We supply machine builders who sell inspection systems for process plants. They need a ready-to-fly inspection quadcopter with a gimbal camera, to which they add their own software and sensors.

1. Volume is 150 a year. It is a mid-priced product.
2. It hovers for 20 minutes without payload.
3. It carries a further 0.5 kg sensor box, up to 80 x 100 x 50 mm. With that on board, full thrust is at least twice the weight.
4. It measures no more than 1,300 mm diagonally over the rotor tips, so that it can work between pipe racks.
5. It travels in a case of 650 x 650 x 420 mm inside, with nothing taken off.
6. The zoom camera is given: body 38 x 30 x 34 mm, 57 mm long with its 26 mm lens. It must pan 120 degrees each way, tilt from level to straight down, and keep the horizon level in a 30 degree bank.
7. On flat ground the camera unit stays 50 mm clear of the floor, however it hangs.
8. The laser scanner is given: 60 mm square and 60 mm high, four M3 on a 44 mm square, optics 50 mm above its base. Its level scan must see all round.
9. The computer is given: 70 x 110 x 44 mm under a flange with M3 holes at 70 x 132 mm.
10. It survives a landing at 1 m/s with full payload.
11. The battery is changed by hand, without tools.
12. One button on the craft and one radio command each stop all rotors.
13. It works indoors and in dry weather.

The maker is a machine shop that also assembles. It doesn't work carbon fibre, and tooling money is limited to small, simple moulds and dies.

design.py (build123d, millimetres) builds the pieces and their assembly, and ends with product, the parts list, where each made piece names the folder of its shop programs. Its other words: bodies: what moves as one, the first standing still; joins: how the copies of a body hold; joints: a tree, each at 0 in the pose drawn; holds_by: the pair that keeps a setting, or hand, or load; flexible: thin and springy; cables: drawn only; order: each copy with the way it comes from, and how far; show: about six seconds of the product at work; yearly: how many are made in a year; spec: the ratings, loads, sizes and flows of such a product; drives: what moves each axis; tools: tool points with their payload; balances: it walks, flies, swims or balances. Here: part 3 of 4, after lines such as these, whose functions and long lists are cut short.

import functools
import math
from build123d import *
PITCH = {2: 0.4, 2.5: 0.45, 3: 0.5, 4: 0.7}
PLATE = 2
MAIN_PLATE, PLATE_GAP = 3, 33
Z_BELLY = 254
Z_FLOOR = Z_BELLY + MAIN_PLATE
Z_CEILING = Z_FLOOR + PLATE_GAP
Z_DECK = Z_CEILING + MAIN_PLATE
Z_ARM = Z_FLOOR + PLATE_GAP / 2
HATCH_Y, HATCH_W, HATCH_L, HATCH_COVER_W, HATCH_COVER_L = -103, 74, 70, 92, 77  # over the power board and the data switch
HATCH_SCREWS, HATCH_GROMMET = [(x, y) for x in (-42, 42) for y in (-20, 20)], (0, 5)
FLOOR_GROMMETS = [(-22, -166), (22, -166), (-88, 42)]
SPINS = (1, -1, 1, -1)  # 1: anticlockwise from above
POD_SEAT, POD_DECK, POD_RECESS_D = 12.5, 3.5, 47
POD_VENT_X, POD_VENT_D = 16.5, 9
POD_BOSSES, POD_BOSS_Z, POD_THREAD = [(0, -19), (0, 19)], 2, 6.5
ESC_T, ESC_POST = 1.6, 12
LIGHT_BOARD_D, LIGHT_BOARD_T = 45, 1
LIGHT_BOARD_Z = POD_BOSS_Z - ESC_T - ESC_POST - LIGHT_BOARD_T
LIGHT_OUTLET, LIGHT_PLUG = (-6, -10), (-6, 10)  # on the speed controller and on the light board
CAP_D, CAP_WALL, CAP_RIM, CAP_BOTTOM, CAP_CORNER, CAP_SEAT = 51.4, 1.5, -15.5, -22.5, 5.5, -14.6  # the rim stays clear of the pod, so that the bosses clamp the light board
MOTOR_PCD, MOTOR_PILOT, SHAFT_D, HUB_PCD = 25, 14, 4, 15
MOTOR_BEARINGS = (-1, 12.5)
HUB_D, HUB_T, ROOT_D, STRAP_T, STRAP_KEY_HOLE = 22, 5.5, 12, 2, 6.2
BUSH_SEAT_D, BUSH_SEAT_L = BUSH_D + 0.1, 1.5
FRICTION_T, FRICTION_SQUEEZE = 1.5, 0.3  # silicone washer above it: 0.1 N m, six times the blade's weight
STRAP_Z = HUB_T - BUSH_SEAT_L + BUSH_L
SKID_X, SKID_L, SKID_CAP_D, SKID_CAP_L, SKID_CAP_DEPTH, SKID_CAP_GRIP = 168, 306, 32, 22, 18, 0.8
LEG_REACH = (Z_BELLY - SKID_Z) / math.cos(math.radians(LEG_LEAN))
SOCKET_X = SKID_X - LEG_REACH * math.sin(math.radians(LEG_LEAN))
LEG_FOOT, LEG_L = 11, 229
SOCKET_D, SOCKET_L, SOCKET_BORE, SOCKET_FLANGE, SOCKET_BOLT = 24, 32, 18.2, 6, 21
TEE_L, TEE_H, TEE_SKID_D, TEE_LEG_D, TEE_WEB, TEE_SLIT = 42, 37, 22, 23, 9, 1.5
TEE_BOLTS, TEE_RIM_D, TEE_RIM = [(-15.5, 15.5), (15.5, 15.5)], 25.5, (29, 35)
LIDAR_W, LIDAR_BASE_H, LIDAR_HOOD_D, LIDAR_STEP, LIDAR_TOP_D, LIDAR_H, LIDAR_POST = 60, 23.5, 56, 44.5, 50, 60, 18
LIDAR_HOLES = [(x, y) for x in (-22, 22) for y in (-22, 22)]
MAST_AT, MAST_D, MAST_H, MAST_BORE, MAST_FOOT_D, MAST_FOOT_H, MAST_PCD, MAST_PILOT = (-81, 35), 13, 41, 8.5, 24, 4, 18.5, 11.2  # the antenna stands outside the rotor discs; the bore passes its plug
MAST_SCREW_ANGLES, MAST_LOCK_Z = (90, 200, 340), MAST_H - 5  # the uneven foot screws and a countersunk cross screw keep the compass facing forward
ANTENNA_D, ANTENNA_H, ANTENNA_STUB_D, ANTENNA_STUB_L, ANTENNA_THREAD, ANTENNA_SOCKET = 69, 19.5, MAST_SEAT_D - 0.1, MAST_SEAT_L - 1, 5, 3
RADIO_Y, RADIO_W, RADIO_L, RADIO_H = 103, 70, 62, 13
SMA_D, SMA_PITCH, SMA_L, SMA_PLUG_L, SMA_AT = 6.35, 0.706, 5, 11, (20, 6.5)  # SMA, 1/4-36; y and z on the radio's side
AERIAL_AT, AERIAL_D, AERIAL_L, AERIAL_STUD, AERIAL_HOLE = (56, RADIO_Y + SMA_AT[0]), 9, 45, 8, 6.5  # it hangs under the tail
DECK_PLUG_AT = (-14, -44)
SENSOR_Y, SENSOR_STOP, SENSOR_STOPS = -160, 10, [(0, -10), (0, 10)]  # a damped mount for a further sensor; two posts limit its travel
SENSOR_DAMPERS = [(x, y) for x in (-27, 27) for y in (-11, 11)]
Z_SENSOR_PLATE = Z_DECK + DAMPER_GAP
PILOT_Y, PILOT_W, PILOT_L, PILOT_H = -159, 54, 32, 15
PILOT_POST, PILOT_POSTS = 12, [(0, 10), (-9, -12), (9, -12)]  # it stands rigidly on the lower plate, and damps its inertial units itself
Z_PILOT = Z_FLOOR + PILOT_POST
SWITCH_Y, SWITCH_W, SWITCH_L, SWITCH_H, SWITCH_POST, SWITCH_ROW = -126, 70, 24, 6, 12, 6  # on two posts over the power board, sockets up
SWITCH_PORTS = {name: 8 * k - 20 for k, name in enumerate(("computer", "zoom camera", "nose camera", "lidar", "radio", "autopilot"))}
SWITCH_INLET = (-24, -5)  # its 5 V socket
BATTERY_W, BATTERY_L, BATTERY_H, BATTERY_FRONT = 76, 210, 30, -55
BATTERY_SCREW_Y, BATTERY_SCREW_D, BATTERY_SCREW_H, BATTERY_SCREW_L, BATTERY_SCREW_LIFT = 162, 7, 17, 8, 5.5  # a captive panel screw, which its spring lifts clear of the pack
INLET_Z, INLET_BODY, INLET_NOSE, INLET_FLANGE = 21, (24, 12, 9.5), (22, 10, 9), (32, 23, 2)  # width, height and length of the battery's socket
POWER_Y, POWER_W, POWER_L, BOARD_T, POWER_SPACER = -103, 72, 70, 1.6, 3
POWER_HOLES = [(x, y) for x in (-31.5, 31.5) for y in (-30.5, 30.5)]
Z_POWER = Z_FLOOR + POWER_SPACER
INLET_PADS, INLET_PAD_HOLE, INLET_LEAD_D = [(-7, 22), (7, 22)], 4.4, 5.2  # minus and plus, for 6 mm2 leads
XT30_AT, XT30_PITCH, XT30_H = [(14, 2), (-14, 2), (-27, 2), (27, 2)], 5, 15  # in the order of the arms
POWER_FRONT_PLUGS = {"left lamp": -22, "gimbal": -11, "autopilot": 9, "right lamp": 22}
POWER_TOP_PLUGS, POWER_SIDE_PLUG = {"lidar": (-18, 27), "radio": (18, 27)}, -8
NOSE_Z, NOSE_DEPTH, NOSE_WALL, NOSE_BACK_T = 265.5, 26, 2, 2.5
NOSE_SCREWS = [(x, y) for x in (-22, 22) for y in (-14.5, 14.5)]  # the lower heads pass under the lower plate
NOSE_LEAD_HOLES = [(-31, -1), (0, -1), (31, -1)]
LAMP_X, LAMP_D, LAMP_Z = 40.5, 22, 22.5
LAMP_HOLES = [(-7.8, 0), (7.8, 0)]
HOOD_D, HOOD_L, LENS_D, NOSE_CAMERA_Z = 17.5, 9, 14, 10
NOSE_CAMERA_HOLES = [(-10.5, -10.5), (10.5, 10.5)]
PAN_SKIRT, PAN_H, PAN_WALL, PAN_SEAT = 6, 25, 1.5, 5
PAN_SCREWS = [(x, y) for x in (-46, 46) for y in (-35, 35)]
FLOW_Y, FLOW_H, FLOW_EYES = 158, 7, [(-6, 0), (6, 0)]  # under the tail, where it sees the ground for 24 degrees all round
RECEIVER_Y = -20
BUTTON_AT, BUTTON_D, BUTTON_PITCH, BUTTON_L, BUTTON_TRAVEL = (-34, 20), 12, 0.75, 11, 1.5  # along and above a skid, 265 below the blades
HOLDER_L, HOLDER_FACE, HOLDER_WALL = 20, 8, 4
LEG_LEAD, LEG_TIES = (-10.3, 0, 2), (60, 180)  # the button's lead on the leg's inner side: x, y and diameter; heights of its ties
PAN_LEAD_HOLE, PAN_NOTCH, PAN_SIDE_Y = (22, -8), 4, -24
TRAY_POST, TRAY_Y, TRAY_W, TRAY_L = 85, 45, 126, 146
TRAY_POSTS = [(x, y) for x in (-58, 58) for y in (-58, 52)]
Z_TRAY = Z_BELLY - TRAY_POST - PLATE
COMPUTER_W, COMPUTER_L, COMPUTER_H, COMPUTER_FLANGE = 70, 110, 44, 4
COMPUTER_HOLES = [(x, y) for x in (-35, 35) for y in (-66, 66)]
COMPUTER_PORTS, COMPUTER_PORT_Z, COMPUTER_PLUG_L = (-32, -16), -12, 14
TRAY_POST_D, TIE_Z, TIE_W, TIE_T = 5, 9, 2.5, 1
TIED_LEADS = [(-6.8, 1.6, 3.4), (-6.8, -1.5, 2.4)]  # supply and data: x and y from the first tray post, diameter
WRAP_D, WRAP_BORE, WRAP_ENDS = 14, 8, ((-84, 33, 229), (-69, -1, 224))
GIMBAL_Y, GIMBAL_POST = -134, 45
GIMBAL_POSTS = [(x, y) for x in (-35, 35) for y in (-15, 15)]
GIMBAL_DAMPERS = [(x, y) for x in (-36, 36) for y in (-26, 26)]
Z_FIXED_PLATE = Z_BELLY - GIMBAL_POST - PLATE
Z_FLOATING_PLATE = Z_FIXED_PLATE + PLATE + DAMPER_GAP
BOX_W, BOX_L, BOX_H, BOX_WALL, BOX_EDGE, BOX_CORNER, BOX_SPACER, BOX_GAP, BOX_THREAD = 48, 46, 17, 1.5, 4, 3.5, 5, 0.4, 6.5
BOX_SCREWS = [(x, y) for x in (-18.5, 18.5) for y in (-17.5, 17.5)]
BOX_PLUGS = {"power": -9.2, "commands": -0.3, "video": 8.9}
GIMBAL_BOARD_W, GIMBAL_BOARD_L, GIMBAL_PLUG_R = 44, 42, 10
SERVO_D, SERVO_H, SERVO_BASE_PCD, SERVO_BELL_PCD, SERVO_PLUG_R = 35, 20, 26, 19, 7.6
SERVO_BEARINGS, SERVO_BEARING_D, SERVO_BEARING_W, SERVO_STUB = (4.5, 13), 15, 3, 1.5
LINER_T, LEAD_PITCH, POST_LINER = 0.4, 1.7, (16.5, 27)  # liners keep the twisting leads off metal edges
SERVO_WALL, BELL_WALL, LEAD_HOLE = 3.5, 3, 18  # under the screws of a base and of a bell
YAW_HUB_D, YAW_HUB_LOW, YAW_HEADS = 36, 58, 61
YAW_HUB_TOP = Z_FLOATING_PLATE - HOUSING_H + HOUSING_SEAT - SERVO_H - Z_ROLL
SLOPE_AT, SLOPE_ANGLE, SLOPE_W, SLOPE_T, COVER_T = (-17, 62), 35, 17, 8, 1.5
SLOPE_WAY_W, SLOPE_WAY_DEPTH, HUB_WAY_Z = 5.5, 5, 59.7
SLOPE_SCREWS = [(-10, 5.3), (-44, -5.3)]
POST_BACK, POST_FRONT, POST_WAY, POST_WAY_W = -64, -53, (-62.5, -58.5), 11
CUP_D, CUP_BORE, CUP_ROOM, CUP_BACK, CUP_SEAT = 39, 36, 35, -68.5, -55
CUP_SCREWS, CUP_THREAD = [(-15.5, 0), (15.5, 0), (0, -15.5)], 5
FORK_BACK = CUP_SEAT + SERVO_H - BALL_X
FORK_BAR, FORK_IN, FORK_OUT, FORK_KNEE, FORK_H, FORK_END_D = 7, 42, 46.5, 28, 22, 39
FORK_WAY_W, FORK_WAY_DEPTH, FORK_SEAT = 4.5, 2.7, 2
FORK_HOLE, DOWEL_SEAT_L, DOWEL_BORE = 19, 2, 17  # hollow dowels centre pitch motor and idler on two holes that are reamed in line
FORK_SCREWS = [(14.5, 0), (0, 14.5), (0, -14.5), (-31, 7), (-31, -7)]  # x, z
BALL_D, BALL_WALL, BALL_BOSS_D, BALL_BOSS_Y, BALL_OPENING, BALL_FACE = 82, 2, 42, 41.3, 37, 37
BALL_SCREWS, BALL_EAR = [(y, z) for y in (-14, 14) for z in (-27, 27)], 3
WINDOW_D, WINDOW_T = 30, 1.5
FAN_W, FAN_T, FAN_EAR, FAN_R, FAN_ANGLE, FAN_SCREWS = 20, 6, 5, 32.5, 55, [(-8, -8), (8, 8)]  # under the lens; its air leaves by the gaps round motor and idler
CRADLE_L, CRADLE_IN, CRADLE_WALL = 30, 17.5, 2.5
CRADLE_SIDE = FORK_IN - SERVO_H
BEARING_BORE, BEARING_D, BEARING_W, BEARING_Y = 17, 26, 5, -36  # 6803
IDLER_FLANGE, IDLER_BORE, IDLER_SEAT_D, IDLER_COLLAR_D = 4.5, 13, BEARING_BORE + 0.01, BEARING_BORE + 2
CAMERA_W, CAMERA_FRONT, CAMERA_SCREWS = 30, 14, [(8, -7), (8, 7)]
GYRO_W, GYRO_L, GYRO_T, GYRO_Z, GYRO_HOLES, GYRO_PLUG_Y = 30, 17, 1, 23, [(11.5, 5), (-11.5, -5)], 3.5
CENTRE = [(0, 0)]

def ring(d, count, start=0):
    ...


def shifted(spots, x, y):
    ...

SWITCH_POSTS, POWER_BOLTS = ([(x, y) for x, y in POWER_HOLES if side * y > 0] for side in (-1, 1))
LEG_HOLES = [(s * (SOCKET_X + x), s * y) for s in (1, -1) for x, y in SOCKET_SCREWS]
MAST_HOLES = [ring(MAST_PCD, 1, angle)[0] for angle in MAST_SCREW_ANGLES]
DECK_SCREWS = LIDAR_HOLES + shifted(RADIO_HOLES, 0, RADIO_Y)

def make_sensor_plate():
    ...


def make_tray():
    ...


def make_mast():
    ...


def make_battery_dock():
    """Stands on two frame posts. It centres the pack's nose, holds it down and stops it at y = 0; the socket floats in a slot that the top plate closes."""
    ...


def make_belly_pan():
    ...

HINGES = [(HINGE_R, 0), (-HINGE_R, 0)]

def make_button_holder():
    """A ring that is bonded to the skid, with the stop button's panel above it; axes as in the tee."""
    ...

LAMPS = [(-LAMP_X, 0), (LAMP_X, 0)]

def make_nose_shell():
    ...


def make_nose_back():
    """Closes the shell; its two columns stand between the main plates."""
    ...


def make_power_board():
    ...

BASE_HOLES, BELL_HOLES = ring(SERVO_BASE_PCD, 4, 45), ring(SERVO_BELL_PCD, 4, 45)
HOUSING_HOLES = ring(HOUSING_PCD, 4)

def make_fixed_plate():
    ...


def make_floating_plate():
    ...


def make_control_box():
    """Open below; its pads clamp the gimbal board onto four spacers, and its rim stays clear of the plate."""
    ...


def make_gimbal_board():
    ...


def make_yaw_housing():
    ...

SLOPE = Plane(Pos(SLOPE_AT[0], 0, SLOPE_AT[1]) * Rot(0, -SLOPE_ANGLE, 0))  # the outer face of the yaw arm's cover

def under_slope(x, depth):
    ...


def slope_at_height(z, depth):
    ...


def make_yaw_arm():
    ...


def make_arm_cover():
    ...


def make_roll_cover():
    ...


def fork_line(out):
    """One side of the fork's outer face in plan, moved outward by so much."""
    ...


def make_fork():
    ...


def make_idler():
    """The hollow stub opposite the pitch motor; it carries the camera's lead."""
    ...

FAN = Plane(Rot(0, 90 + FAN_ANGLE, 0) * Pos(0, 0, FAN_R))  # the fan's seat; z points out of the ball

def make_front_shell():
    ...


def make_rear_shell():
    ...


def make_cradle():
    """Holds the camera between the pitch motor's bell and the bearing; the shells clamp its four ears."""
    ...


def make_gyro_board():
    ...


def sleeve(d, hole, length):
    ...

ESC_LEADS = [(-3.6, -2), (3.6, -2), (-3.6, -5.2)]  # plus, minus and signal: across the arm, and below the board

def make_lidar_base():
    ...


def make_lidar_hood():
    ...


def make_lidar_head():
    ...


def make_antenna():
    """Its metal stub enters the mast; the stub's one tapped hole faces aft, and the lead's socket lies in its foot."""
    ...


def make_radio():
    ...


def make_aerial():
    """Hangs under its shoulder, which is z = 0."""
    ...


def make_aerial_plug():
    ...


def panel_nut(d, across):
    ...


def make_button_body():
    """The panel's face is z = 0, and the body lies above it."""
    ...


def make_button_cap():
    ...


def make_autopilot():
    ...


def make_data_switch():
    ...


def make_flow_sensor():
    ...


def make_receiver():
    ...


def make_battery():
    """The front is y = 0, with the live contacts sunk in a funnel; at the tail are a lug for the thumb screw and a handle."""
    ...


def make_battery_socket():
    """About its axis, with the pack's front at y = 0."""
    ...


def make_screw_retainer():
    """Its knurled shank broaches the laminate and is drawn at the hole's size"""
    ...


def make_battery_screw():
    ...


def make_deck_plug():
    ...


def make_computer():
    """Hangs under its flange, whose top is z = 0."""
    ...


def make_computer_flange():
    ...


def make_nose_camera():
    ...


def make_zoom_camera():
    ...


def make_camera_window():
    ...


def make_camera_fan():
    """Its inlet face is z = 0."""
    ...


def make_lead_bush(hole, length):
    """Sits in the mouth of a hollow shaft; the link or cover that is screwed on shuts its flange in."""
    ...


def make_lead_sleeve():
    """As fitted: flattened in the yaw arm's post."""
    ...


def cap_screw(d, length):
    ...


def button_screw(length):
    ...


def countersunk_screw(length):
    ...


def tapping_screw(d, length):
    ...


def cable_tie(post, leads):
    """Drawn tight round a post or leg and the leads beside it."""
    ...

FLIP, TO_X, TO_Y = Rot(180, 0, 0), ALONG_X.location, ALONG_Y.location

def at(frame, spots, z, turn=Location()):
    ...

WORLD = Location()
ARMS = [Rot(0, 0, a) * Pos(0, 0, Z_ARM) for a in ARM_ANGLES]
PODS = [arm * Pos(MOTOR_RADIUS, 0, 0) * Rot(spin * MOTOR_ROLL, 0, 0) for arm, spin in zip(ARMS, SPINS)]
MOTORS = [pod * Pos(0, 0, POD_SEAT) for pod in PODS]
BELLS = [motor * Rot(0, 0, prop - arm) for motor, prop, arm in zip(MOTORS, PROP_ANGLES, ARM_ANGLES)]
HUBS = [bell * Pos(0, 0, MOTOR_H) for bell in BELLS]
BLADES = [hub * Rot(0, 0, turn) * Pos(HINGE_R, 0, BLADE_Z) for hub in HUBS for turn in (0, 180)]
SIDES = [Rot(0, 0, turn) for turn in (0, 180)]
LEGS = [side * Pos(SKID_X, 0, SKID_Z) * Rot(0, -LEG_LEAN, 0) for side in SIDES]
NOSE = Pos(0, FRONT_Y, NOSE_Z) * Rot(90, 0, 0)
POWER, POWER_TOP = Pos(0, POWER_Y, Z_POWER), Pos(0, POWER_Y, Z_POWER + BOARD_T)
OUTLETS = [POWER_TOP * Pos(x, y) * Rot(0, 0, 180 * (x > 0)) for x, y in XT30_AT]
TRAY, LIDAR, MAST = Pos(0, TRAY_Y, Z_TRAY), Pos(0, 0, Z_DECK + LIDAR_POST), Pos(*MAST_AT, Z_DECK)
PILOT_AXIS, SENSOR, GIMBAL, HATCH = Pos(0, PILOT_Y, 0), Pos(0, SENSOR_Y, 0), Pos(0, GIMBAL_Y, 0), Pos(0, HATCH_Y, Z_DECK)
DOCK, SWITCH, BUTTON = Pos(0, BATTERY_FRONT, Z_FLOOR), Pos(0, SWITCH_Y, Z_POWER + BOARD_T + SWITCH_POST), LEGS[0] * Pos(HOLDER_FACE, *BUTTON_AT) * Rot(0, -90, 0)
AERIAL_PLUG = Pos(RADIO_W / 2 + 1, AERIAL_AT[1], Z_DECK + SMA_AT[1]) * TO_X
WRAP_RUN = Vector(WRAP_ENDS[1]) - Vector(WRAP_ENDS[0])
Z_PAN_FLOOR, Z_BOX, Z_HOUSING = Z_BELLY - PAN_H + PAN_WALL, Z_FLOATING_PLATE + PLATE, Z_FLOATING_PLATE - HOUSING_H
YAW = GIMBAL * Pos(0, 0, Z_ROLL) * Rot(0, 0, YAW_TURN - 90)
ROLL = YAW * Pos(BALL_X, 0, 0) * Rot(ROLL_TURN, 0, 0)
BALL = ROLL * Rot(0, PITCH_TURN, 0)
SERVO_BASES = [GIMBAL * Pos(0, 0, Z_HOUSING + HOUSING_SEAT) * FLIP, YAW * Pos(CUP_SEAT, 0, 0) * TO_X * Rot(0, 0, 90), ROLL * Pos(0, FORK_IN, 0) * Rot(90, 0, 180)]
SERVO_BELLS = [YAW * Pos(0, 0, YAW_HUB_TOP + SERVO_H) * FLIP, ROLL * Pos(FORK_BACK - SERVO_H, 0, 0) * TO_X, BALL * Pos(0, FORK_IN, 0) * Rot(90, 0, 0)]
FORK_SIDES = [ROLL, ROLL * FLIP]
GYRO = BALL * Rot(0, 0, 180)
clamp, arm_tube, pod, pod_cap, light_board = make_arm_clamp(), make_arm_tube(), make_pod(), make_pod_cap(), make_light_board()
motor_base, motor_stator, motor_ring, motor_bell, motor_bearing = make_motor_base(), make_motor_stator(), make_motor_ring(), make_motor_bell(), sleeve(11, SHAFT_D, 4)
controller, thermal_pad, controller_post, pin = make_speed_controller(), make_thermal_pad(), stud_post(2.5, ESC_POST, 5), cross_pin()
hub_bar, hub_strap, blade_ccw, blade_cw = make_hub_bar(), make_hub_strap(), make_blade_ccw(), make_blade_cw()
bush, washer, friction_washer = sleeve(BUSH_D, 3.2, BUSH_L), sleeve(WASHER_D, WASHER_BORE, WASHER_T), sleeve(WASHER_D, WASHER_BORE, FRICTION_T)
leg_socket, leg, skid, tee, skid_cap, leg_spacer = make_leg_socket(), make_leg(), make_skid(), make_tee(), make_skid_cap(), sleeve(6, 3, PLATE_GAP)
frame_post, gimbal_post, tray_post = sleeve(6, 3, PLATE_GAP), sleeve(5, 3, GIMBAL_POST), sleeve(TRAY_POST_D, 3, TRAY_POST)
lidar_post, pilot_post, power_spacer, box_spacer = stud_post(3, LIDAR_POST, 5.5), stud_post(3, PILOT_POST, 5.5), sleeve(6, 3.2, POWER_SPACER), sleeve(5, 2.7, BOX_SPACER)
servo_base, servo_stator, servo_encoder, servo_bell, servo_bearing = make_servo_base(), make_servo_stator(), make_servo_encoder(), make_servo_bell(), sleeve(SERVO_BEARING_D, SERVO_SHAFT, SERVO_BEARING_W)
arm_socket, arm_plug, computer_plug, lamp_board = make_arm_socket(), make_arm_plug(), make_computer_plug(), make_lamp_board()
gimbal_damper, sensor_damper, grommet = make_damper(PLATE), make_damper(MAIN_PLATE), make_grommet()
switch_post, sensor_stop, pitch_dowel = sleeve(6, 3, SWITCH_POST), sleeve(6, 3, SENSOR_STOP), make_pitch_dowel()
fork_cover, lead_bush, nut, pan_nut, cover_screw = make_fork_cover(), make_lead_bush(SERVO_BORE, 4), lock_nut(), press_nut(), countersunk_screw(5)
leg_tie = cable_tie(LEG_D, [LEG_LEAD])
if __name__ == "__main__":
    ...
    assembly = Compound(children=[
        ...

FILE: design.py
        *[p * motor_stator for p in MOTORS],  # Motor stator
        *[p * Pos(0, 0, z) * motor_bearing for p in MOTORS for z in MOTOR_BEARINGS],  # Motor bearing
        *[p * motor_ring for p in BELLS],  # Motor magnet ring
        *[p * motor_bell for p in BELLS],  # Motor bell
        *[p * cap_screw(3, 8) for f in MOTORS for p in at(f, ring(MOTOR_PCD, 4, 45), -POD_DECK, FLIP)],  # Motor screw
        *[p * Pos(0, 0, POD_BOSS_Z + 3.5) * thermal_pad for p in PODS],  # Thermal pad
        *[p * Pos(0, 0, POD_BOSS_Z - ESC_T) * controller for p in PODS],  # Speed controller
        *[p * controller_post for f in PODS for p in at(f, POD_BOSSES, POD_BOSS_Z - ESC_T, FLIP)],  # Controller post
        *[p * Pos(0, 0, LIGHT_BOARD_Z) * light_board for p in PODS],  # Light board
        *[p * pod_cap for p in PODS],  # Pod cap
        *[p * cap_screw(2.5, 6) for f in PODS for p in at(f, POD_BOSSES, CAP_SEAT, FLIP)],  # Cap screw
        *[p * hub_bar for p in HUBS],  # Hub bar
        *[p * button_screw(10) for f in HUBS for p in at(f, ring(HUB_PCD, 4), HUB_T)],  # Hub screw
        *[p * bush for f in HUBS for p in at(f, HINGES, HUB_T - BUSH_SEAT_L)],  # Blade bush
        *[p * washer for f in HUBS for p in at(f, HINGES, HUB_T)],  # Blade washer
        *[p * friction_washer for f in HUBS for p in at(f, HINGES, STRAP_Z - FRICTION_T)],  # Friction washer
        *[p * blade_ccw for p in BLADES[0:2] + BLADES[4:6]],  # Blade CCW
        *[p * blade_cw for p in BLADES[2:4] + BLADES[6:8]],  # Blade CW
        *[p * Pos(0, 0, STRAP_Z) * hub_strap for p in HUBS],  # Hub strap
        *[p * cap_screw(3, 16) for f in HUBS for p in at(f, HINGES, STRAP_Z + STRAP_T)],  # Blade screw
        *[p * Pos(SOCKET_X, 0, Z_BELLY) * leg_socket for p in SIDES],  # Leg socket
        *[p * leg_spacer for p in at(WORLD, LEG_HOLES, Z_FLOOR)],  # Leg spacer
        *[p * cap_screw(3, 16) for p in at(WORLD, LEG_HOLES, Z_BELLY - SOCKET_FLANGE, FLIP)],  # Socket screw
        *[p * Pos(0, 0, LEG_FOOT) * Rot(0, 0, 90) * Rot(0, -90, 0) * leg for p in LEGS],  # Leg
        *[p * Pos(0, SOCKET_D / 2 + 0.5, LEG_REACH - SOCKET_BOLT) * TO_Y * cap_screw(3, 30) for p in LEGS],  # Leg bolt
        *[p * Pos(0, -SOCKET_D / 2 - 0.5, LEG_REACH - SOCKET_BOLT) * TO_Y * FLIP * nut for p in LEGS],  # Leg nut
        *[p * tee for p in LEGS],  # Tee
        *[p * button_screw(14) for f in LEGS for p in at(f * TO_X, TEE_BOLTS, TEE_WEB / 2)],  # Tee bolt
        *[p * nut for f in LEGS for p in at(f * TO_X, TEE_BOLTS, -TEE_WEB / 2, FLIP)],  # Tee nut
        *[p * Pos(0, -SKID_L / 2, 0) * Rot(0, 0, 90) * skid for p in LEGS],  # Skid
        *[p * Rot(turn, 0, 0) * Pos(0, 0, SKID_L / 2 - SKID_CAP_DEPTH) * skid_cap for p in LEGS for turn in (-90, 90)],  # Skid cap
        POWER * make_power_board(),  # Power board-1
        *[p * power_spacer for p in at(POWER, POWER_HOLES, -POWER_SPACER)],  # Power spacer
        *[p * button_screw(14) for p in at(POWER_TOP, POWER_BOLTS, 0) + at(POWER, SWITCH_POSTS, Z_BELLY - Z_POWER, FLIP)],  # Power screw
        *[p * nut for p in at(POWER, POWER_BOLTS, Z_BELLY - Z_POWER, FLIP)],  # Power nut
        DOCK * make_battery_dock(),  # Battery dock-1
        DOCK * Pos(0, 0, INLET_Z) * make_battery_socket(),  # Battery socket-1
        *[p * arm_socket for p in OUTLETS],  # Arm socket
        *[p * arm_plug for p in OUTLETS],  # Arm plug
        DOCK * make_battery(),  # Battery-1
        Pos(0, BATTERY_SCREW_Y, Z_DECK) * make_screw_retainer(),  # Screw retainer-1
        Pos(0, BATTERY_SCREW_Y, Z_DECK) * make_battery_screw(),  # Battery screw-1
        Pos(0, 0, Z_BELLY) * make_belly_pan(),  # Belly pan-1
        *[p * pan_nut for p in at(WORLD, PAN_SCREWS, Z_FLOOR)],  # Pan nut
        *[p * button_screw(10) for p in at(WORLD, PAN_SCREWS, Z_BELLY - PAN_SEAT, FLIP)],  # Pan screw
        Pos(0, FLOW_Y, Z_BELLY - FLOW_H) * make_flow_sensor(),  # Flow sensor-1
        BUTTON * make_button_body(),  # Stop button body-1
        BUTTON * make_button_cap(),  # Stop button cap-1
        BUTTON * Pos(0, 0, HOLDER_WALL) * panel_nut(BUTTON_D, 14),  # Stop button nut-1
        LEGS[0] * Pos(0, BUTTON_AT[0], 0) * make_button_holder(),  # Button holder-1
        Pos(0, RECEIVER_Y, Z_PAN_FLOOR) * make_receiver(),  # Receiver-1
        LIDAR * make_lidar_base(),  # Lidar base-1
        LIDAR * make_lidar_head(),  # Lidar head-1
        LIDAR * Pos(0, 0, LIDAR_BASE_H) * make_lidar_hood(),  # Lidar hood-1
        *[p * lidar_post for p in at(LIDAR, LIDAR_HOLES, 0, FLIP)],  # Lidar post
        *[p * button_screw(8) for p in at(WORLD, DECK_SCREWS, Z_CEILING, FLIP)],  # Deck screw
        Pos(0, RADIO_Y, Z_DECK) * make_radio(),  # Data radio-1
        Pos(*DECK_PLUG_AT, Z_DECK) * make_deck_plug(),  # Deck plug-1
        AERIAL_PLUG * make_aerial_plug(),  # Aerial plug-1
        Pos(*AERIAL_AT, Z_BELLY) * make_aerial(),  # Aerial-1
        Pos(*AERIAL_AT, Z_FLOOR) * panel_nut(SMA_D, 8),  # Aerial nut-1
        SWITCH * make_data_switch(),  # Data switch-1
        *[p * switch_post for p in at(POWER_TOP, SWITCH_POSTS, 0)],  # Switch post
        *[p * button_screw(6) for p in at(POWER_TOP, SWITCH_POSTS, SWITCH_POST + BOARD_T)],  # Switch screw
        MAST * make_mast(),  # Mast-1
        *[p * cap_screw(2.5, 6) for p in at(MAST, MAST_HOLES, -MAIN_PLATE, FLIP)],  # Mast screw
        MAST * Pos(0, 0, MAST_H) * make_antenna(),  # Antenna-1
        MAST * Pos(0, MAST_D / 2, MAST_LOCK_Z) * TO_Y * countersunk_screw(6),  # Antenna screw-1
        *[p * sensor_damper for p in at(SENSOR, SENSOR_DAMPERS, Z_DECK)],  # Sensor damper
        SENSOR * Pos(0, 0, Z_SENSOR_PLATE) * make_sensor_plate(),  # Sensor plate-1
        *[p * sensor_stop for p in at(SENSOR, SENSOR_STOPS, Z_SENSOR_PLATE - SENSOR_STOP)],  # Sensor stop
        *[p * button_screw(8) for p in at(SENSOR, SENSOR_STOPS, Z_SENSOR_PLATE + MAIN_PLATE)],  # Sensor screw
        PILOT_AXIS * Pos(0, 0, Z_PILOT) * make_autopilot(),  # Autopilot-1
        *[p * pilot_post for p in at(PILOT_AXIS, PILOT_POSTS, Z_PILOT, FLIP)],  # Autopilot post
        *[p * button_screw(8) for p in at(PILOT_AXIS, PILOT_POSTS, Z_BELLY, FLIP)],  # Autopilot screw
        NOSE * make_nose_shell(),  # Nose shell-1
        NOSE * make_nose_back(),  # Nose back-1
        *[p * tapping_screw(2.2, 9.5) for p in at(NOSE, NOSE_SCREWS, 0, FLIP)],  # Nose screw
        NOSE * Pos(0, 0, NOSE_CAMERA_Z) * make_nose_camera(),  # Nose camera-1
        *[p * tapping_screw(2.2, 6.5) for p in at(NOSE, NOSE_CAMERA_HOLES, NOSE_CAMERA_Z, FLIP)],  # Nose camera screw
        *[p * lamp_board for p in at(NOSE, LAMPS, LAMP_Z)],  # Lamp board
        *[p * tapping_screw(2.2, 6.5) for lamp in LAMPS for p in at(NOSE, shifted(LAMP_HOLES, *lamp), LAMP_Z + BOARD_T)],  # Lamp screw
        TRAY * make_tray(),  # Tray-1
        *[p * tray_post for p in at(TRAY, TRAY_POSTS, PLATE)],  # Tray post
        *[p * button_screw(8) for p in at(TRAY, TRAY_POSTS, Z_FLOOR - Z_TRAY) + at(TRAY, TRAY_POSTS, 0, FLIP)],  # Tray screw
        TRAY * make_computer(),  # Computer-1
        TRAY * make_computer_flange(),  # Computer flange-1
        *[p * cap_screw(3, 12) for p in at(TRAY, COMPUTER_HOLES, PLATE)],  # Computer screw
        *[p * nut for p in at(TRAY, COMPUTER_HOLES, -COMPUTER_FLANGE, FLIP)],  # Computer nut
        *[TRAY * Pos(-COMPUTER_W / 2, y, COMPUTER_PORT_Z) * Rot(0, -90, 0) * computer_plug for y in COMPUTER_PORTS],  # Computer plug
        TRAY * Pos(*TRAY_POSTS[0], TIE_Z) * cable_tie(TRAY_POST_D, TIED_LEADS),  # Cable tie-1
        *[LEGS[0] * Pos(0, 0, z) * leg_tie for z in LEG_TIES],  # Leg tie
        Plane(WRAP_ENDS[0], z_dir=WRAP_RUN).location * sleeve(WRAP_D, WRAP_BORE, WRAP_RUN.length),  # Lead wrap-1
        *[p * gimbal_post for p in at(GIMBAL, GIMBAL_POSTS, Z_FIXED_PLATE + PLATE)],  # Gimbal post
        *[p * button_screw(8) for p in at(GIMBAL, GIMBAL_POSTS, Z_FLOOR) + at(GIMBAL, GIMBAL_POSTS, Z_FIXED_PLATE, FLIP)],  # Gimbal post screw
        GIMBAL * Pos(0, 0, Z_FIXED_PLATE) * make_fixed_plate(),  # Fixed plate-1
        *[p * gimbal_damper for p in at(GIMBAL, GIMBAL_DAMPERS, Z_FIXED_PLATE + PLATE)],  # Gimbal damper

        GIMBAL * Pos(0, 0, Z_FLOATING_PLATE) * make_floating_plate(),  # Floating plate-1
        GIMBAL * Pos(0, 0, Z_BOX + BOX_GAP) * make_control_box(),  # Control box-1
        *[p * box_spacer for p in at(GIMBAL, BOX_SCREWS, Z_BOX)],  # Box spacer
        GIMBAL * Pos(0, 0, Z_BOX + BOX_SPACER) * make_gimbal_board(),  # Gimbal board-1
        *[p * cap_screw(2.5, 14) for p in at(GIMBAL, BOX_SCREWS, Z_FLOATING_PLATE, FLIP)],  # Box screw
        GIMBAL * Pos(0, 0, Z_HOUSING) * make_yaw_housing(),  # Yaw housing-1
        *[p * cap_screw(2.5, 8) for p in at(GIMBAL, HOUSING_HOLES, Z_BOX)],  # Housing screw
        *[p * servo_base for p in SERVO_BASES],  # Gimbal motor base
        *[p * servo_stator for p in SERVO_BASES],  # Gimbal motor stator
        *[p * servo_encoder for p in SERVO_BASES],  # Gimbal motor encoder
        *[p * Pos(0, 0, z) * servo_bearing for p in SERVO_BASES for z in SERVO_BEARINGS],  # Gimbal motor bearing
        *[p * servo_bell for p in SERVO_BELLS],  # Gimbal motor bell
        *[p * Pos(0, 0, SERVO_H + SERVO_STUB) * lead_bush for p in SERVO_BELLS[:2]],  # Lead bush
        *[p * cap_screw(2.5, 8) for f in SERVO_BASES[:2] for p in at(f, BASE_HOLES, -SERVO_WALL, FLIP)],  # Base screw
        YAW * make_yaw_arm(),  # Yaw arm-1
        YAW * Pos(sum(POST_WAY) / 2, 0, 0) * make_lead_sleeve(),  # Lead sleeve-1
        *[p * cap_screw(2.5, 10) for p in at(YAW, BELL_HOLES, YAW_HEADS, FLIP) + at(ROLL * TO_X, BELL_HOLES, FORK_BACK + FORK_BAR)],  # Bell screw
        YAW * SLOPE.location * make_arm_cover(),  # Arm cover-1
        YAW * Pos(CUP_BACK - COVER_T, 0, 0) * TO_X * make_roll_cover(),  # Roll cover-1
        *[p * cover_screw for p in at(YAW * SLOPE.location, SLOPE_SCREWS, 0) + at(YAW * TO_X, CUP_SCREWS, CUP_BACK - COVER_T, FLIP)],  # Arm cover screw
        ROLL * make_fork(),  # Fork-1
        *[p * cap_screw(2.5, 6) for f in FORK_SIDES for p in at(f * TO_Y, BASE_HOLES, FORK_IN + FORK_SEAT)],  # Fork screw
        *[p * fork_cover for p in FORK_SIDES],  # Fork cover
        *[p * cover_screw for f in FORK_SIDES for p in at(f * TO_Y, [(z, x) for x, z in FORK_SCREWS], FORK_OUT + COVER_T)],  # Fork cover screw
        ROLL * Pos(0, -FORK_IN, 0) * TO_Y * make_idler(),  # Idler-1
        ROLL * Pos(0, DOWEL_SEAT_L - FORK_IN, 0) * TO_Y * FLIP * make_lead_bush(IDLER_BORE, 9),  # Idler bush-1
        *[p * Pos(0, FORK_OUT - FORK_WAY_DEPTH, 0) * TO_Y * FLIP * pitch_dowel for p in FORK_SIDES],  # Pitch dowel
        BALL * Pos(0, BEARING_Y, 0) * TO_Y * sleeve(19.9, BEARING_BORE, BEARING_W),  # Pitch bearing inner ring-1
        BALL * Pos(0, BEARING_Y, 0) * TO_Y * sleeve(BEARING_D, 20.4, BEARING_W),  # Pitch bearing outer ring-1
        BALL * make_cradle(),  # Cradle-1
        *[p * cap_screw(2.5, 6) for p in at(BALL * TO_Y, BELL_HOLES, CRADLE_SIDE - BELL_WALL, FLIP) + at(BALL, CAMERA_SCREWS, -CRADLE_IN - CRADLE_WALL, FLIP)],  # Cradle screw
        BALL * make_zoom_camera(),  # Zoom camera-1
        GYRO * Pos(0, 0, GYRO_Z) * make_gyro_board(),  # Gyro board-1
        *[p * tapping_screw(2.2, 6.5) for p in at(BALL, GYRO_HOLES, GYRO_Z + GYRO_T)],  # Gyro screw
        BALL * make_front_shell(),  # Front shell-1
        BALL * make_rear_shell(),  # Rear shell-1
        *[p * tapping_screw(2.2, 13) for p in at(BALL * TO_X, BALL_SCREWS, 4)],  # Shell screw
        BALL * FAN.location * make_camera_fan(),  # Camera fan-1
        *[p * tapping_screw(2.2, 9.5) for p in at(BALL * FAN.location, FAN_SCREWS, -FAN_EAR, FLIP)],  # Fan screw
        BALL * Pos(BALL_FACE - WINDOW_T - 0.5, 0, 0) * TO_X * make_camera_window(),  # Camera window-1
    ])


# ================================================================ leads
def on(body, frame, *points):
    return [(body, (frame * Pos(*p)).position) for p in points]


def fixed(*points):
    return on("frame", WORLD, *points)


def cable(d, colour, corners, hanging=0):
    """A lead along straight runs, with its corners bent to three and a third diameters where there is room; so many at its end hang in a wide loop."""
    points = [p for _, p in corners]
    runs = [b - a for a, b in zip(points, points[1:])]
    ways = [run.normalized() for run in runs]
    halves = [0, *(math.tan(math.radians(a.get_angle(b)) / 2) for a, b in zip(ways, ways[1:])), 0]
    fits = [run.length / max(a + b, 1e-6) for run, a, b in zip(runs, halves, halves[1:])]
    through = [(corners[0][0], points[0], ways[0])]
    for k in range(1, len(points) - 1):
        radius = min(10 * d / 3 if k < len(points) - 1 - hanging else 30, fits[k - 1], fits[k])
        body, a, b = corners[k][0], ways[k - 1], ways[k]
        if halves[k] < 0.02:
            through.append((body, points[k], a))
            continue
        start, turn, steps = points[k] - a * radius * halves[k], 2 * math.atan(halves[k]), math.ceil(math.degrees(2 * math.atan(halves[k])) / 50)
        inward = (b - a * a.dot(b)).normalized()
        for t in (turn * i / steps for i in range(steps + 1)):
            spot = start + a * radius * math.sin(t) + inward * radius * (1 - math.cos(t))
            if (spot - through[-1][1]).length > 0.8:
                through.append((body, spot, a * math.cos(t) + inward * math.sin(t)))
    if (points[-1] - through[-1][1]).length <= 0.8:
        through.pop()
    through.append((corners[-1][0], points[-1], ways[-1]))
    return {"d": d, "finish": f"{colour} rubber", "through": [[body, [round(v, 2) for v in p], [round(v, 3) for v in w]] for body, p, w in through]}


def wires(pitch, colours, corners, across):
    """Single wires side by side, at the pitch of their plug."""
    step = Vector(across) * pitch
    return [cable(0.9 * pitch, colour, [(body, p + step * (n - (len(colours) - 1) / 2)) for body, p in corners]) for n, colour in enumerate(colours)]


Z_PLUGS = Z_POWER + BOARD_T + 2.2  # the mouths of the power board's level sockets
Y_PLUGS = POWER_Y - POWER_L / 2
Y_GAP = (Y_PLUGS + PILOT_Y + PILOT_L / 2) / 2  # between data switch and autopilot
FRONT_LANE_X, LANE_X, SIDE_LANE_X = 39, 43.3, 48  # beside the power board, the dock and the battery
THREE_ABREAST = [(0, 1.7), (1.5, -0.9), (-1.5, -0.9)]  # three leads in one hole


def arm_leads(k):
    """Plus and minus from the power board and the signal from the autopilot, then the motor's phases and the light's lead."""
    pod, side, front = PODS[k], 1 if k in (0, 3) else -1, k >= 2
    esc, plug_x, plug_y, plug_z = POD_BOSS_Z - ESC_T, XT30_AT[k][0], POWER_Y + XT30_AT[k][1], Z_POWER + BOARD_T + XT30_H
    past_pin, lane = ESC_LEADS[0][0] * side, FRONT_LANE_X if front else LANE_X
    leads = []
    for n, ((y, z), lift, d, colour) in enumerate(zip(ESC_LEADS, (8, 4.6, 1.5) if front else (-1.7, -5.1, -8.3), (3, 3, 2.2), ("red", "black", "white"))):
        high = Z_ARM + lift
        way = on("frame", pod, (-17, y, esc + z), (-70, y, esc + z)) + on("frame", ARMS[k], (140, past_pin, lift), (58.5 if front and n < 2 else 65, past_pin, lift))
        if not front:
            way += fixed((side * SIDE_LANE_X, -15, high), (side * lane, -34, high))
        if n < 2:
            x = plug_x + side * (0.5 - n) * XT30_PITCH
            way += fixed((side * lane, -73 if front else -63 - 4 * (1 - n), high), (x, plug_y + 15, plug_z + 10), (x, plug_y, plug_z + 10), (x, plug_y, plug_z))
        else:
            y_in = PILOT_Y + (9 if front else 2)
            way += fixed((side * LANE_X, -85, high), (side * lane, -125, Z_PILOT + 4), (side * lane, y_in, Z_PILOT + 4), (side * (PILOT_W / 2 - 1), y_in, Z_PILOT + 4))
        leads.append(cable(d, colour, way))
    leads += [cable(2, "black", on("frame", pod, (-POD_VENT_X, y, POD_BOSS_Z), (-POD_VENT_X, y, POD_SEAT + 7))) for y in (-2.2, 0, 2.2)]
    (light_x, outlet_y), light_y, upper, lower = LIGHT_OUTLET, LIGHT_PLUG[1], esc - 1.5, LIGHT_BOARD_Z + LIGHT_BOARD_T + 1
    loop = [(outlet_y - 2, upper), (outlet_y - 8, upper), (outlet_y - 8, lower), (light_y - 13, lower), (light_y - 6, upper), (light_y, upper), (light_y, lower)]  # the light board is plugged outside the pod
    return leads + wires(1, ("black", "red"), on("frame", pod, *[(light_x, y, z) for y, z in loop]), heading(pod, 1, 0, 0))


def gimbal_leads():
    """Flexible ready-made bundles from the gimbal board to the three motors and the ball; they twist in the hollow shafts, which their plugs pass one after the other."""
    under, mouth, depth = Z_BOX + BOX_SPACER - 1.5, GIMBAL_PLUG_R - 2.5, 3.4
    post, back, side = sum(POST_WAY) / 2, FORK_BACK + FORK_BAR - 2.5, FORK_OUT - FORK_WAY_DEPTH / 2
    (knee_x, knee_y), (bend_x, _), _ = fork_line(0.25 - FORK_WAY_DEPTH / 2)
    beside = -(CAMERA_W / 2 + CRADLE_SIDE - BELL_WALL) / 2  # between camera and cradle
    fan_loop = [(CAMERA_FRONT, 8, -13), (18, 8, -13), (18, 15, -4), (18, 15, 4), (29, 15, 4), (29, 15, -4)]  # beside the lens; the fan is plugged with the front shell off

    def down_the_arm(y, end):
        ends = [slope_at_height(HUB_WAY_Z + 1.6, depth), under_slope(post, depth), (post, end)]
        return on("yaw arm", YAW, (0, y, YAW_HUB_TOP + 8), (0, y, HUB_WAY_Z + 1.6), *[(x, y, z) for x, z in ends])

    def round_the_fork(s):
        way = on("frame", GIMBAL, (0, s * mouth, under), (0, s * LEAD_PITCH, under)) + down_the_arm(s * LEAD_PITCH, 0) + on("yaw arm", YAW, (CUP_SEAT + 3, s * LEAD_PITCH, 0))
        return way + on("fork", ROLL, (FORK_BACK - 8, -s, s * 1.1), (back, -s, s * 1.1), (back, s * (knee_y + back - knee_x), s * 0.5), (bend_x, s * side, 0))

    return [
        cable(1.5, "black", on("frame", GIMBAL, (-mouth, 0, under), (-2.4, 0, under), (-2.4, 0, under - 8), (-SERVO_PLUG_R, 0, under - 15)) + on("frame", SERVO_BASES[0], (-SERVO_PLUG_R, 0, 2))),
        cable(1.5, "black", on("frame", GIMBAL, (mouth, 0, under), (0, 0, under)) + down_the_arm(0, -SERVO_PLUG_R) + on("yaw arm", SERVO_BASES[1], (-SERVO_PLUG_R, 0, 2))),
        cable(1.5, "black", round_the_fork(1) + on("fork", ROLL, (SERVO_PLUG_R, side, 0), (SERVO_PLUG_R, FORK_IN - 2, 0))),
        cable(1.8, "black", round_the_fork(-1) + on("fork", ROLL, (0, -side, 0)) + on("ball", BALL, (0, -CAMERA_W / 2, 0))),
        *wires(1, ("red", "yellow", "white", "black"),  # 3.3 V, data, clock and ground for the gyro leave the ball's bundle before the camera's plug
               on("ball", BALL, (1, beside, 0), (21, beside, 0), *[(x, -GYRO_PLUG_Y, GYRO_Z + 2.5) for x in (21, GYRO_W / 2 - 1)]), heading(BALL, 0, 1, 0)),
        *wires(1, ("black", "red"), on("ball", BALL, *fan_loop) + on("ball", BALL * FAN.location, *[(-FAN_W / 2 - out, 8, -FAN_T / 2) for out in (5, 0)]), heading(BALL, 0, 1, 0))]


def from_switch(name, high=287.3):
    x, y = SWITCH_INLET if name == "supply" else (SWITCH_PORTS[name], SWITCH_ROW)
    return [(x, SWITCH_Y + y, z) for z in (SWITCH.position.Z + SWITCH_H, high)]


def front_leads():
    """To the lamps, the nose camera, the autopilot, the data switch and, through the left grommet, the gimbal."""
    (gx, gy), front, low = FLOOR_GROMMETS[0], POWER_FRONT_PLUGS, NOSE_Z + NOSE_LEAD_HOLES[1][1]
    box_y, box_z = GIMBAL_Y - GIMBAL_BOARD_L / 2, Z_BOX + BOX_SPACER + BOARD_T + 2.2
    power, video, commands = shifted(THREE_ABREAST, gx, gy)
    abreast = 2.2  # the nose camera's supply lies beside its data lead
    to_box = lambda name, hole, ahead: [(*hole, 246), (BOX_PLUGS[name], gy - ahead, box_z), (BOX_PLUGS[name], box_y, box_z)]
    lamps = [on("frame", NOSE, (s * LAMP_X, 0, LAMP_Z - 2), (s * LAMP_X, 0, 14), (x, y, 4), (x, y, -14)) + fixed((front[name], -148, Z_PLUGS), (front[name], Y_PLUGS, Z_PLUGS))
             for s, name, (x, y) in zip((-1, 1), ("left lamp", "right lamp"), NOSE_LEAD_HOLES[::2])]
    return [
        *(wire for way in lamps for wire in wires(1, ("red", "black"), way, (1, 0, 0))),
        cable(2, "black", fixed(*[(front["autopilot"], y, z) for y, z in ((Y_PLUGS, Z_PLUGS), (-143, Z_PLUGS), (-158, 261), (-158, Z_PILOT))])),
        cable(2.2, "black", fixed(*from_switch("autopilot"), (36, -134, 287.3), (36, PILOT_Y + 9, Z_PILOT + 10), (PILOT_W / 2 - 1, PILOT_Y + 9, Z_PILOT + 10))),
        cable(2.2, "black", fixed(*from_switch("nose camera"), (-5.5, Y_GAP, 287.3), (-5.5, Y_GAP, low), (-5.5, -156, low)) + on("frame", NOSE, (0, -1, -10), (0, -1, NOSE_CAMERA_Z - 3))),
        cable(2, "black", fixed(*from_switch("supply"), (-36, -143, 287.3), (-36, PILOT_Y - 4, Z_PILOT + 10), (1 - PILOT_W / 2, PILOT_Y - 4, Z_PILOT + 10))),
        cable(1.6, "black", fixed((abreast, PILOT_Y, Z_PILOT), (abreast, PILOT_Y, 262)) + on("frame", NOSE, (abreast, -1, -6), (abreast, -1, NOSE_CAMERA_Z - 3))),
        cable(2.2, "black", fixed((front["gimbal"], Y_PLUGS, Z_PLUGS), (front["gimbal"], -150, Z_PLUGS), (*power, Z_PLUGS + 1), *to_box("power", power, 1))),
        cable(2, "black", fixed((*commands, Z_PILOT), *to_box("commands", commands, 7))),
        cable(2.2, "black", fixed(*from_switch("zoom camera"), (-17, Y_GAP, 287.3), (-17, Y_GAP, low), (*video, low), *to_box("video", video, 4)))]


def belly_leads():
    """From stop button, flow sensor and receiver through the pan's front wall and the right grommet to the autopilot; the button's lead comes up the leg."""
    (bx, by), low, plate = FLOOR_GROMMETS[1], Z_BELLY + PAN_LEAD_HOLE[1], Z_BELLY - PAN_NOTCH / 2
    up_leg = on("frame", BUTTON, (0, 0, BUTTON_L), (0, 0, BUTTON_L + 10)) + on("frame", LEGS[0], *[(*LEG_LEAD[:2], z) for z in (LEG_TIES[0] - 8, LEG_TIES[1] + 10)])
    starts = (up_leg + fixed((64, PAN_SIDE_Y, plate), (40, PAN_SIDE_Y, plate)),
              fixed((14, FLOW_Y, plate - 1), (bx, FLOW_Y, plate - 1), (bx, 140, plate), (bx, 40, plate)), fixed((17, RECEIVER_Y, Z_PAN_FLOOR + 4), (27, RECEIVER_Y, Z_PAN_FLOOR + 4)))
    return [cable(2, "black", start + fixed((bx + u, -53, low + v), (bx + u, by + v, low + v), (bx + u, by + v, Z_PILOT))) for start, (u, v) in zip(starts, THREE_ABREAST)]


def deck_leads():
    """Lidar and radio get supply and data through the hatch cover; the radio's coaxial lead and the antenna's lead go down through the deck."""
    (dx, dy), (px, py), over = (HATCH_GROMMET[0], HATCH_Y + HATCH_GROMMET[1]), DECK_PLUG_AT, Z_CEILING - 2
    radio_y, radio_z, aerial_z = RADIO_Y - RADIO_L / 2 + 1, Z_DECK + 5.5, Z_DECK + SMA_AT[1]
    supply = lambda name, s: [(x := POWER_TOP_PLUGS[name][0], y := POWER_Y + POWER_TOP_PLUGS[name][1], Z_PLUGS), (x, y, 274), (dx + s * 1.7, dy + 1.7, 283), (dx + s * 1.7, dy + 1.7, 304)]
    data = lambda name, s: [*from_switch(name, 288.5), (dx + s * 1.7, dy - 1.7, 284.5), (dx + s * 1.7, dy - 1.7, 307)]
    return [
        cable(2.2, "black", fixed(*supply("lidar", -1), (px, py - 22, Z_DECK + 5), (px, py - 14, Z_DECK + 5))),
        cable(2.2, "black", fixed((px, py + 14, Z_DECK + 5), (px, -12, Z_DECK + 5), (px, -12, Z_DECK + LIDAR_POST))),
        cable(2.2, "black", fixed(*supply("radio", 1), (4, -50, radio_z), (4, radio_y, radio_z))),
        cable(2.2, "black", fixed(*data("lidar", -1), (-3, -40, 302), (-3, -14, 302), (-3, -14, Z_DECK + LIDAR_POST))),
        cable(2.2, "black", fixed(*data("radio", 1), (12, -50, radio_z), (12, radio_y, radio_z))),
        cable(2.5, "black", fixed((RADIO_W / 2 + SMA_PLUG_L, AERIAL_AT[1], aerial_z), (*AERIAL_AT, aerial_z), (*AERIAL_AT, Z_BELLY + AERIAL_STUD))),
        cable(2.6, "black", fixed((*MAST_AT, Z_DECK + MAST_H - ANTENNA_STUB_L + ANTENNA_SOCKET), (*MAST_AT, 280), (-54, MAST_AT[1], 280), (-54, 10, 282), (-70, -20, 285), (-86, -55, over), (-48, -93, over),
                                  (-44, -125, Z_PILOT + 9), (-44, PILOT_Y + 7, Z_PILOT + 9), (1 - PILOT_W / 2, PILOT_Y + 7, Z_PILOT + 9)))]


def computer_leads():
    (cx, cy), over, under = FLOOR_GROMMETS[2], Z_CEILING - 2, Z_FLOOR + 2
    (power_y, data_y), port_x, port_z = (TRAY_Y + y for y in COMPUTER_PORTS), -COMPUTER_W / 2 - COMPUTER_PLUG_L, Z_TRAY + COMPUTER_PORT_Z
    (*supply, supply_d), (*data, data_d) = ((TRAY_POSTS[0][0] + x, TRAY_Y + TRAY_POSTS[0][1] + y, d) for x, y, d in TIED_LEADS)
    wrapped = lambda x, y, lift: (x, y, WRAP_ENDS[0][2] + (y - WRAP_ENDS[0][1]) * WRAP_RUN.Z / WRAP_RUN.Y + lift)
    return [
        cable(supply_d, "black", fixed((-POWER_W / 2, POWER_Y + POWER_SIDE_PLUG, Z_PLUGS), (-43, POWER_Y + POWER_SIDE_PLUG, Z_PLUGS), (-56, -96, under), (-94, -58, under), (cx - 1.9, 5, 272), (cx - 1.9, cy, 272),
                                       wrapped(cx - 1.9, cy, -1.4), wrapped(*supply, -1.4), (*supply, 138), (-82, -5, 117), (-104, 5, 125), (-100, power_y, port_z), (port_x, power_y, port_z)), hanging=4),
        cable(data_d, "black", fixed(*from_switch("computer", over), (-52, -104, over), (-96, -60, over), (cx + 1.9, -10, 278), (cx + 1.9, cy, 278), wrapped(cx + 1.9, cy, 1.7), wrapped(*data, 1.7),
                                     (*data, 149), (-80, -13, 141), (-91, 15, 139), (-107, 21, 136), (-105, 24, 118), (-86, 27, 119), (-96, data_y, port_z), (port_x, data_y, port_z)), hanging=7)]


def battery_leads():
    """Soldered at both ends; their bend lets the socket float."""
    high = Z_FLOOR + INLET_Z
    return [cable(INLET_LEAD_D, colour, fixed((x, BATTERY_FRONT - INLET_BODY[2], high), (x, POWER_Y + y, high), (x, POWER_Y + y, Z_POWER + BOARD_T))) for (x, y), colour in zip(INLET_PADS, ("black", "red"))]


# ================================================================ the product
def some(name, first, count=1):
    return [f"{name}-{n}" for n in range(first + 1, first + count + 1)]


def batch(name, k, size=1):
    return some(name, k * size, size)


def heading(frame, *vector):
    return [round(v, 5) for v in (frame * Pos(*vector)).position - frame.position]


def spot(frame):
    return [round(v, 3) for v in frame.position]


def put(copies, frame=None, vector=(0, 0, 1), travel=30):
    copies = [copies] if isinstance(copies, str) else copies
    return {"put": copies} if frame is None else {"put": copies, "from": heading(frame, *vector), "travel": travel}


def female(d, spots, a, b, pitch=None):
    return [{"male": False, "d": d, "pitch": pitch or PITCH[d], "from": [x, y, a], "to": [x, y, b]} for x, y in spots]


def thread(male, d, pitch, a, b):
    return [{"male": male, "d": d, "pitch": pitch, "from": list(a), "to": list(b)}]


def made(folder, material, finish):
    return {"folder": folder, "material": material, "finish": finish}


def bought(name, material, finish, grams, threads=None):
    return {"bought": name, "material": material, "finish": finish, "grams": grams, **({"threads": threads} if threads else {})}


def screw(name):
    return {"bought": name, "finish": "blackened steel"}


def round_post(length, d, finish, grams):
    return bought(f"aluminium round spacer M3 x {length}, threaded, outside {d}", "aluminium", finish, grams, female(3, CENTRE, 0, length))


def hexagon_post(d, length, material, finish, grams):
    threads = female(d, CENTRE, length, length - 2 * d) + thread(True, d, PITCH[d], (0, 0, 0), (0, 0, -6))
    return bought(f"male-female hexagon standoff M{d} x {length} + 6, {material}", material, finish, grams, threads)


LAMINATE = "phenolic laminate"
TUBE_ALLOY = "aluminium 7075-T6"  # drawn tube
FILLED_NYLON = "PA6-GF30"
ALLOY, CAST_ALLOY = "aluminium 6061-T6", "aluminium A356"
CARBON, BLACK, SATIN, GLOSS, GREY = "#252628 plastic", "#17181a plastic", "#1d1f20 paint", "#0e1012 paint", "#44484b paint"
MOTOR = "brushless outrunner motor 4408, 340 KV, 22.2 V, 25 A, shaft 4"
SERVO = "hollow-shaft brushless gimbal motor 2806 with magnetic encoder and end stops 330 degrees apart, 12 V, 0.1 N m"  # the stops guard the leads and are not drawn
SCANNER = "time-of-flight lidar 360 degrees with scan motor, 12 V 3 W"
COMPUTER = "onboard computer 9 to 36 V, 20 W, finned case with flange"
PANEL_SCREW = "spring-loaded captive panel screw M4 with knurled knob and broaching retainer"
STOP_BUTTON = "sealed push button M12 with nut, arming switch with lamp, 5 V"
SMA_AERIAL = "2.4 GHz dipole aerial with SMA bulkhead stud and nut"
UP, DOWN, AHEAD = (0, 0, 1), (0, 0, -1), (1, 0, 0)
BLADE_NAMES = [f"Blade {'CCW' if spin > 0 else 'CW'}-{k // 2 * 2 + n}" for k, spin in enumerate(SPINS) for n in (1, 2)]
servo_fixed = lambda k: batch("Gimbal motor base", k) + batch("Gimbal motor stator", k) + batch("Gimbal motor encoder", k) + batch("Gimbal motor bearing", k, 2)
servo_unit = lambda k: servo_fixed(k) + batch("Gimbal motor bell", k)


def arm_steps(k):
    pod = PODS[k]
    motor = [*batch("Motor base", k), *batch("Motor stator", k), *batch("Motor bearing", k, 2), *batch("Motor magnet ring", k), *batch("Motor bell", k)]
    return [{"group": f"arm {k + 1}", "steps": [
        put(batch("Pod", k)), put(batch("Arm tube", k), pod, (-1, 0, 0), 40), put(batch("Pod pin", k), pod, UP, 40), put(motor, pod), put(batch("Motor screw", k, 4), pod, DOWN, 40),
        *(put(batch(name, k, size), pod, DOWN, 40) for name, size in (("Thermal pad", 1), ("Speed controller", 1), ("Controller post", 2), ("Light board", 1), ("Pod cap", 1), ("Cap screw", 2))),
        *(put(clamp, pod, (-1, 0, 0), 60) for clamp in reversed(batch("Arm clamp", k, 2))), put(batch("Root pin", k), pod, UP, 40)]},
        put(f"@arm {k + 1}", WORLD, UP, 50), put(batch("Clamp screw", k, 2) + batch("Pinch screw", k, 2), WORLD, DOWN)]


def leg_steps(k):
    leg = LEGS[k]
    stop = [] if k else [  # the stop button slides onto the first skid in its holder
        {"group": "stop", "steps": [put("Button holder-1"), put(["Stop button body-1", "Stop button cap-1"], leg, AHEAD), put("Stop button nut-1", leg, (-1, 0, 0))]}, put("@stop", leg, (0, -1, 0), 130)]
    return [{"group": f"leg {k + 1}", "steps": [
        put(batch("Tee", k)), put(batch("Skid", k), leg, (0, 1, 0), 200), put(batch("Leg", k), leg, UP, 40), put(batch("Tee bolt", k, 2), leg, AHEAD), put(batch("Tee nut", k, 2), leg, (-1, 0, 0)),
        *stop, put(some("Skid cap", 2 * k), leg, (0, 1, 0)), put(some("Skid cap", 2 * k + 1), leg, (0, -1, 0))]},
        put(f"@leg {k + 1}", leg, DOWN, 40), put(batch("Leg bolt", k), leg, (0, 1, 0), 45), put(batch("Leg nut", k), leg, (0, -1, 0))]


def propeller_steps(k):
    """Built flat on the bench from two blades that are paired by weight to 0.02 g, and balanced on its bore; it goes onto the motor whole."""
    stack = (batch("Blade bush", k, 2), batch("Blade washer", k, 2), BLADE_NAMES[2 * k:2 * k + 2], batch("Friction washer", k, 2), batch("Hub strap", k), batch("Blade screw", k, 2))
    return [{"group": f"propeller {k + 1}", "steps": [put(batch("Hub bar", k)), *(put(copies, HUBS[k]) for copies in stack)]}, put(f"@propeller {k + 1}", HUBS[k]), put(batch("Hub screw", k, 4), HUBS[k])]


LOWER_HALF = [
    put("Lower plate-1"), put(some("Pan nut", 0, 4) + some("Grommet", 0, 3), WORLD), put(some("Frame post", 0, 8) + some("Leg spacer", 0, 8), WORLD), put(some("Leg socket", 0, 2), WORLD, DOWN),
    put(some("Frame screw", 0, 8) + some("Socket screw", 0, 8), WORLD, DOWN),
    put(some("Gimbal post", 0, 4) + some("Tray post", 0, 4) + ["Aerial-1", "Flow sensor-1"], WORLD, DOWN), put(some("Gimbal post screw", 0, 4) + some("Tray screw", 0, 4) + ["Aerial nut-1"], WORLD),
    {"group": "power", "steps": [put("Power board-1"), put(some("Arm socket", 0, 4), WORLD)]},
    put(some("Power spacer", 0, 4), WORLD), put("@power", WORLD), put(some("Power screw", 0, 2) + some("Switch post", 0, 2), WORLD), put(some("Power nut", 0, 2) + some("Power screw", 2, 2), WORLD, DOWN),
    put("Battery dock-1", WORLD, UP, 40), put("Battery socket-1", WORLD), put("Data switch-1", WORLD), put(some("Switch screw", 0, 2), WORLD),
    {"group": "autopilot", "steps": [put("Autopilot-1"), put(some("Autopilot post", 0, 3), WORLD, DOWN)]}, put("@autopilot", WORLD, UP, 40), put(some("Autopilot screw", 0, 3), WORLD, DOWN),
    *(step for k in range(4) for step in arm_steps(k)), put(some("Arm plug", 0, 4), WORLD),
    {"group": "nose", "steps": [
        put("Nose shell-1"), put(some("Lamp board", 0, 2), NOSE), put(some("Lamp screw", 0, 4), NOSE), put("Nose camera-1", NOSE, DOWN, 40),
        put(some("Nose camera screw", 0, 2), NOSE, DOWN), put("Nose back-1", NOSE, DOWN), put(some("Nose screw", 0, 4), NOSE, DOWN)]}, put("@nose", NOSE, UP, 40),
    {"group": "belly", "steps": [put("Belly pan-1"), put("Receiver-1", WORLD, UP, 40)]},
    put("@belly", WORLD, DOWN, 100), put(some("Pan screw", 0, 4), WORLD, DOWN)]
DECK = [
    {"group": "deck", "steps": [
        put("Top plate-1"), put(some("Hatch nut", 0, 4), WORLD, DOWN), put(["Screw retainer-1", "Battery screw-1"], WORLD), put(["Grommet-4", *some("Sensor damper", 0, 4)], WORLD),
        {"group": "lidar", "steps": [put(["Lidar base-1", "Lidar hood-1", "Lidar head-1"]), put(some("Lidar post", 0, 4), WORLD, DOWN)]}, put("@lidar", WORLD),
        put(["Data radio-1", "Deck plug-1", "Mast-1"], WORLD), put(some("Deck screw", 0, 8) + some("Mast screw", 0, 3), WORLD, DOWN), put("Aerial plug-1", WORLD, AHEAD),
        {"group": "sensor mount", "steps": [put("Sensor plate-1"), put(some("Sensor stop", 0, 2), WORLD, DOWN), put(some("Sensor screw", 0, 2), WORLD)]}, put("@sensor mount", WORLD)]},
    put("@deck", WORLD, UP, 60), put(some("Top screw", 0, 24) + some("Frame bolt", 0, 2) + some("Frame screw", 8, 8), WORLD, UP, 50), put(some("Frame nut", 0, 2), WORLD, DOWN, 10),
    put("Antenna-1", WORLD), put("Antenna screw-1", WORLD, (0, 1, 0))]  # its lead, laid before the deck closed, stands out of the mast and is plugged first
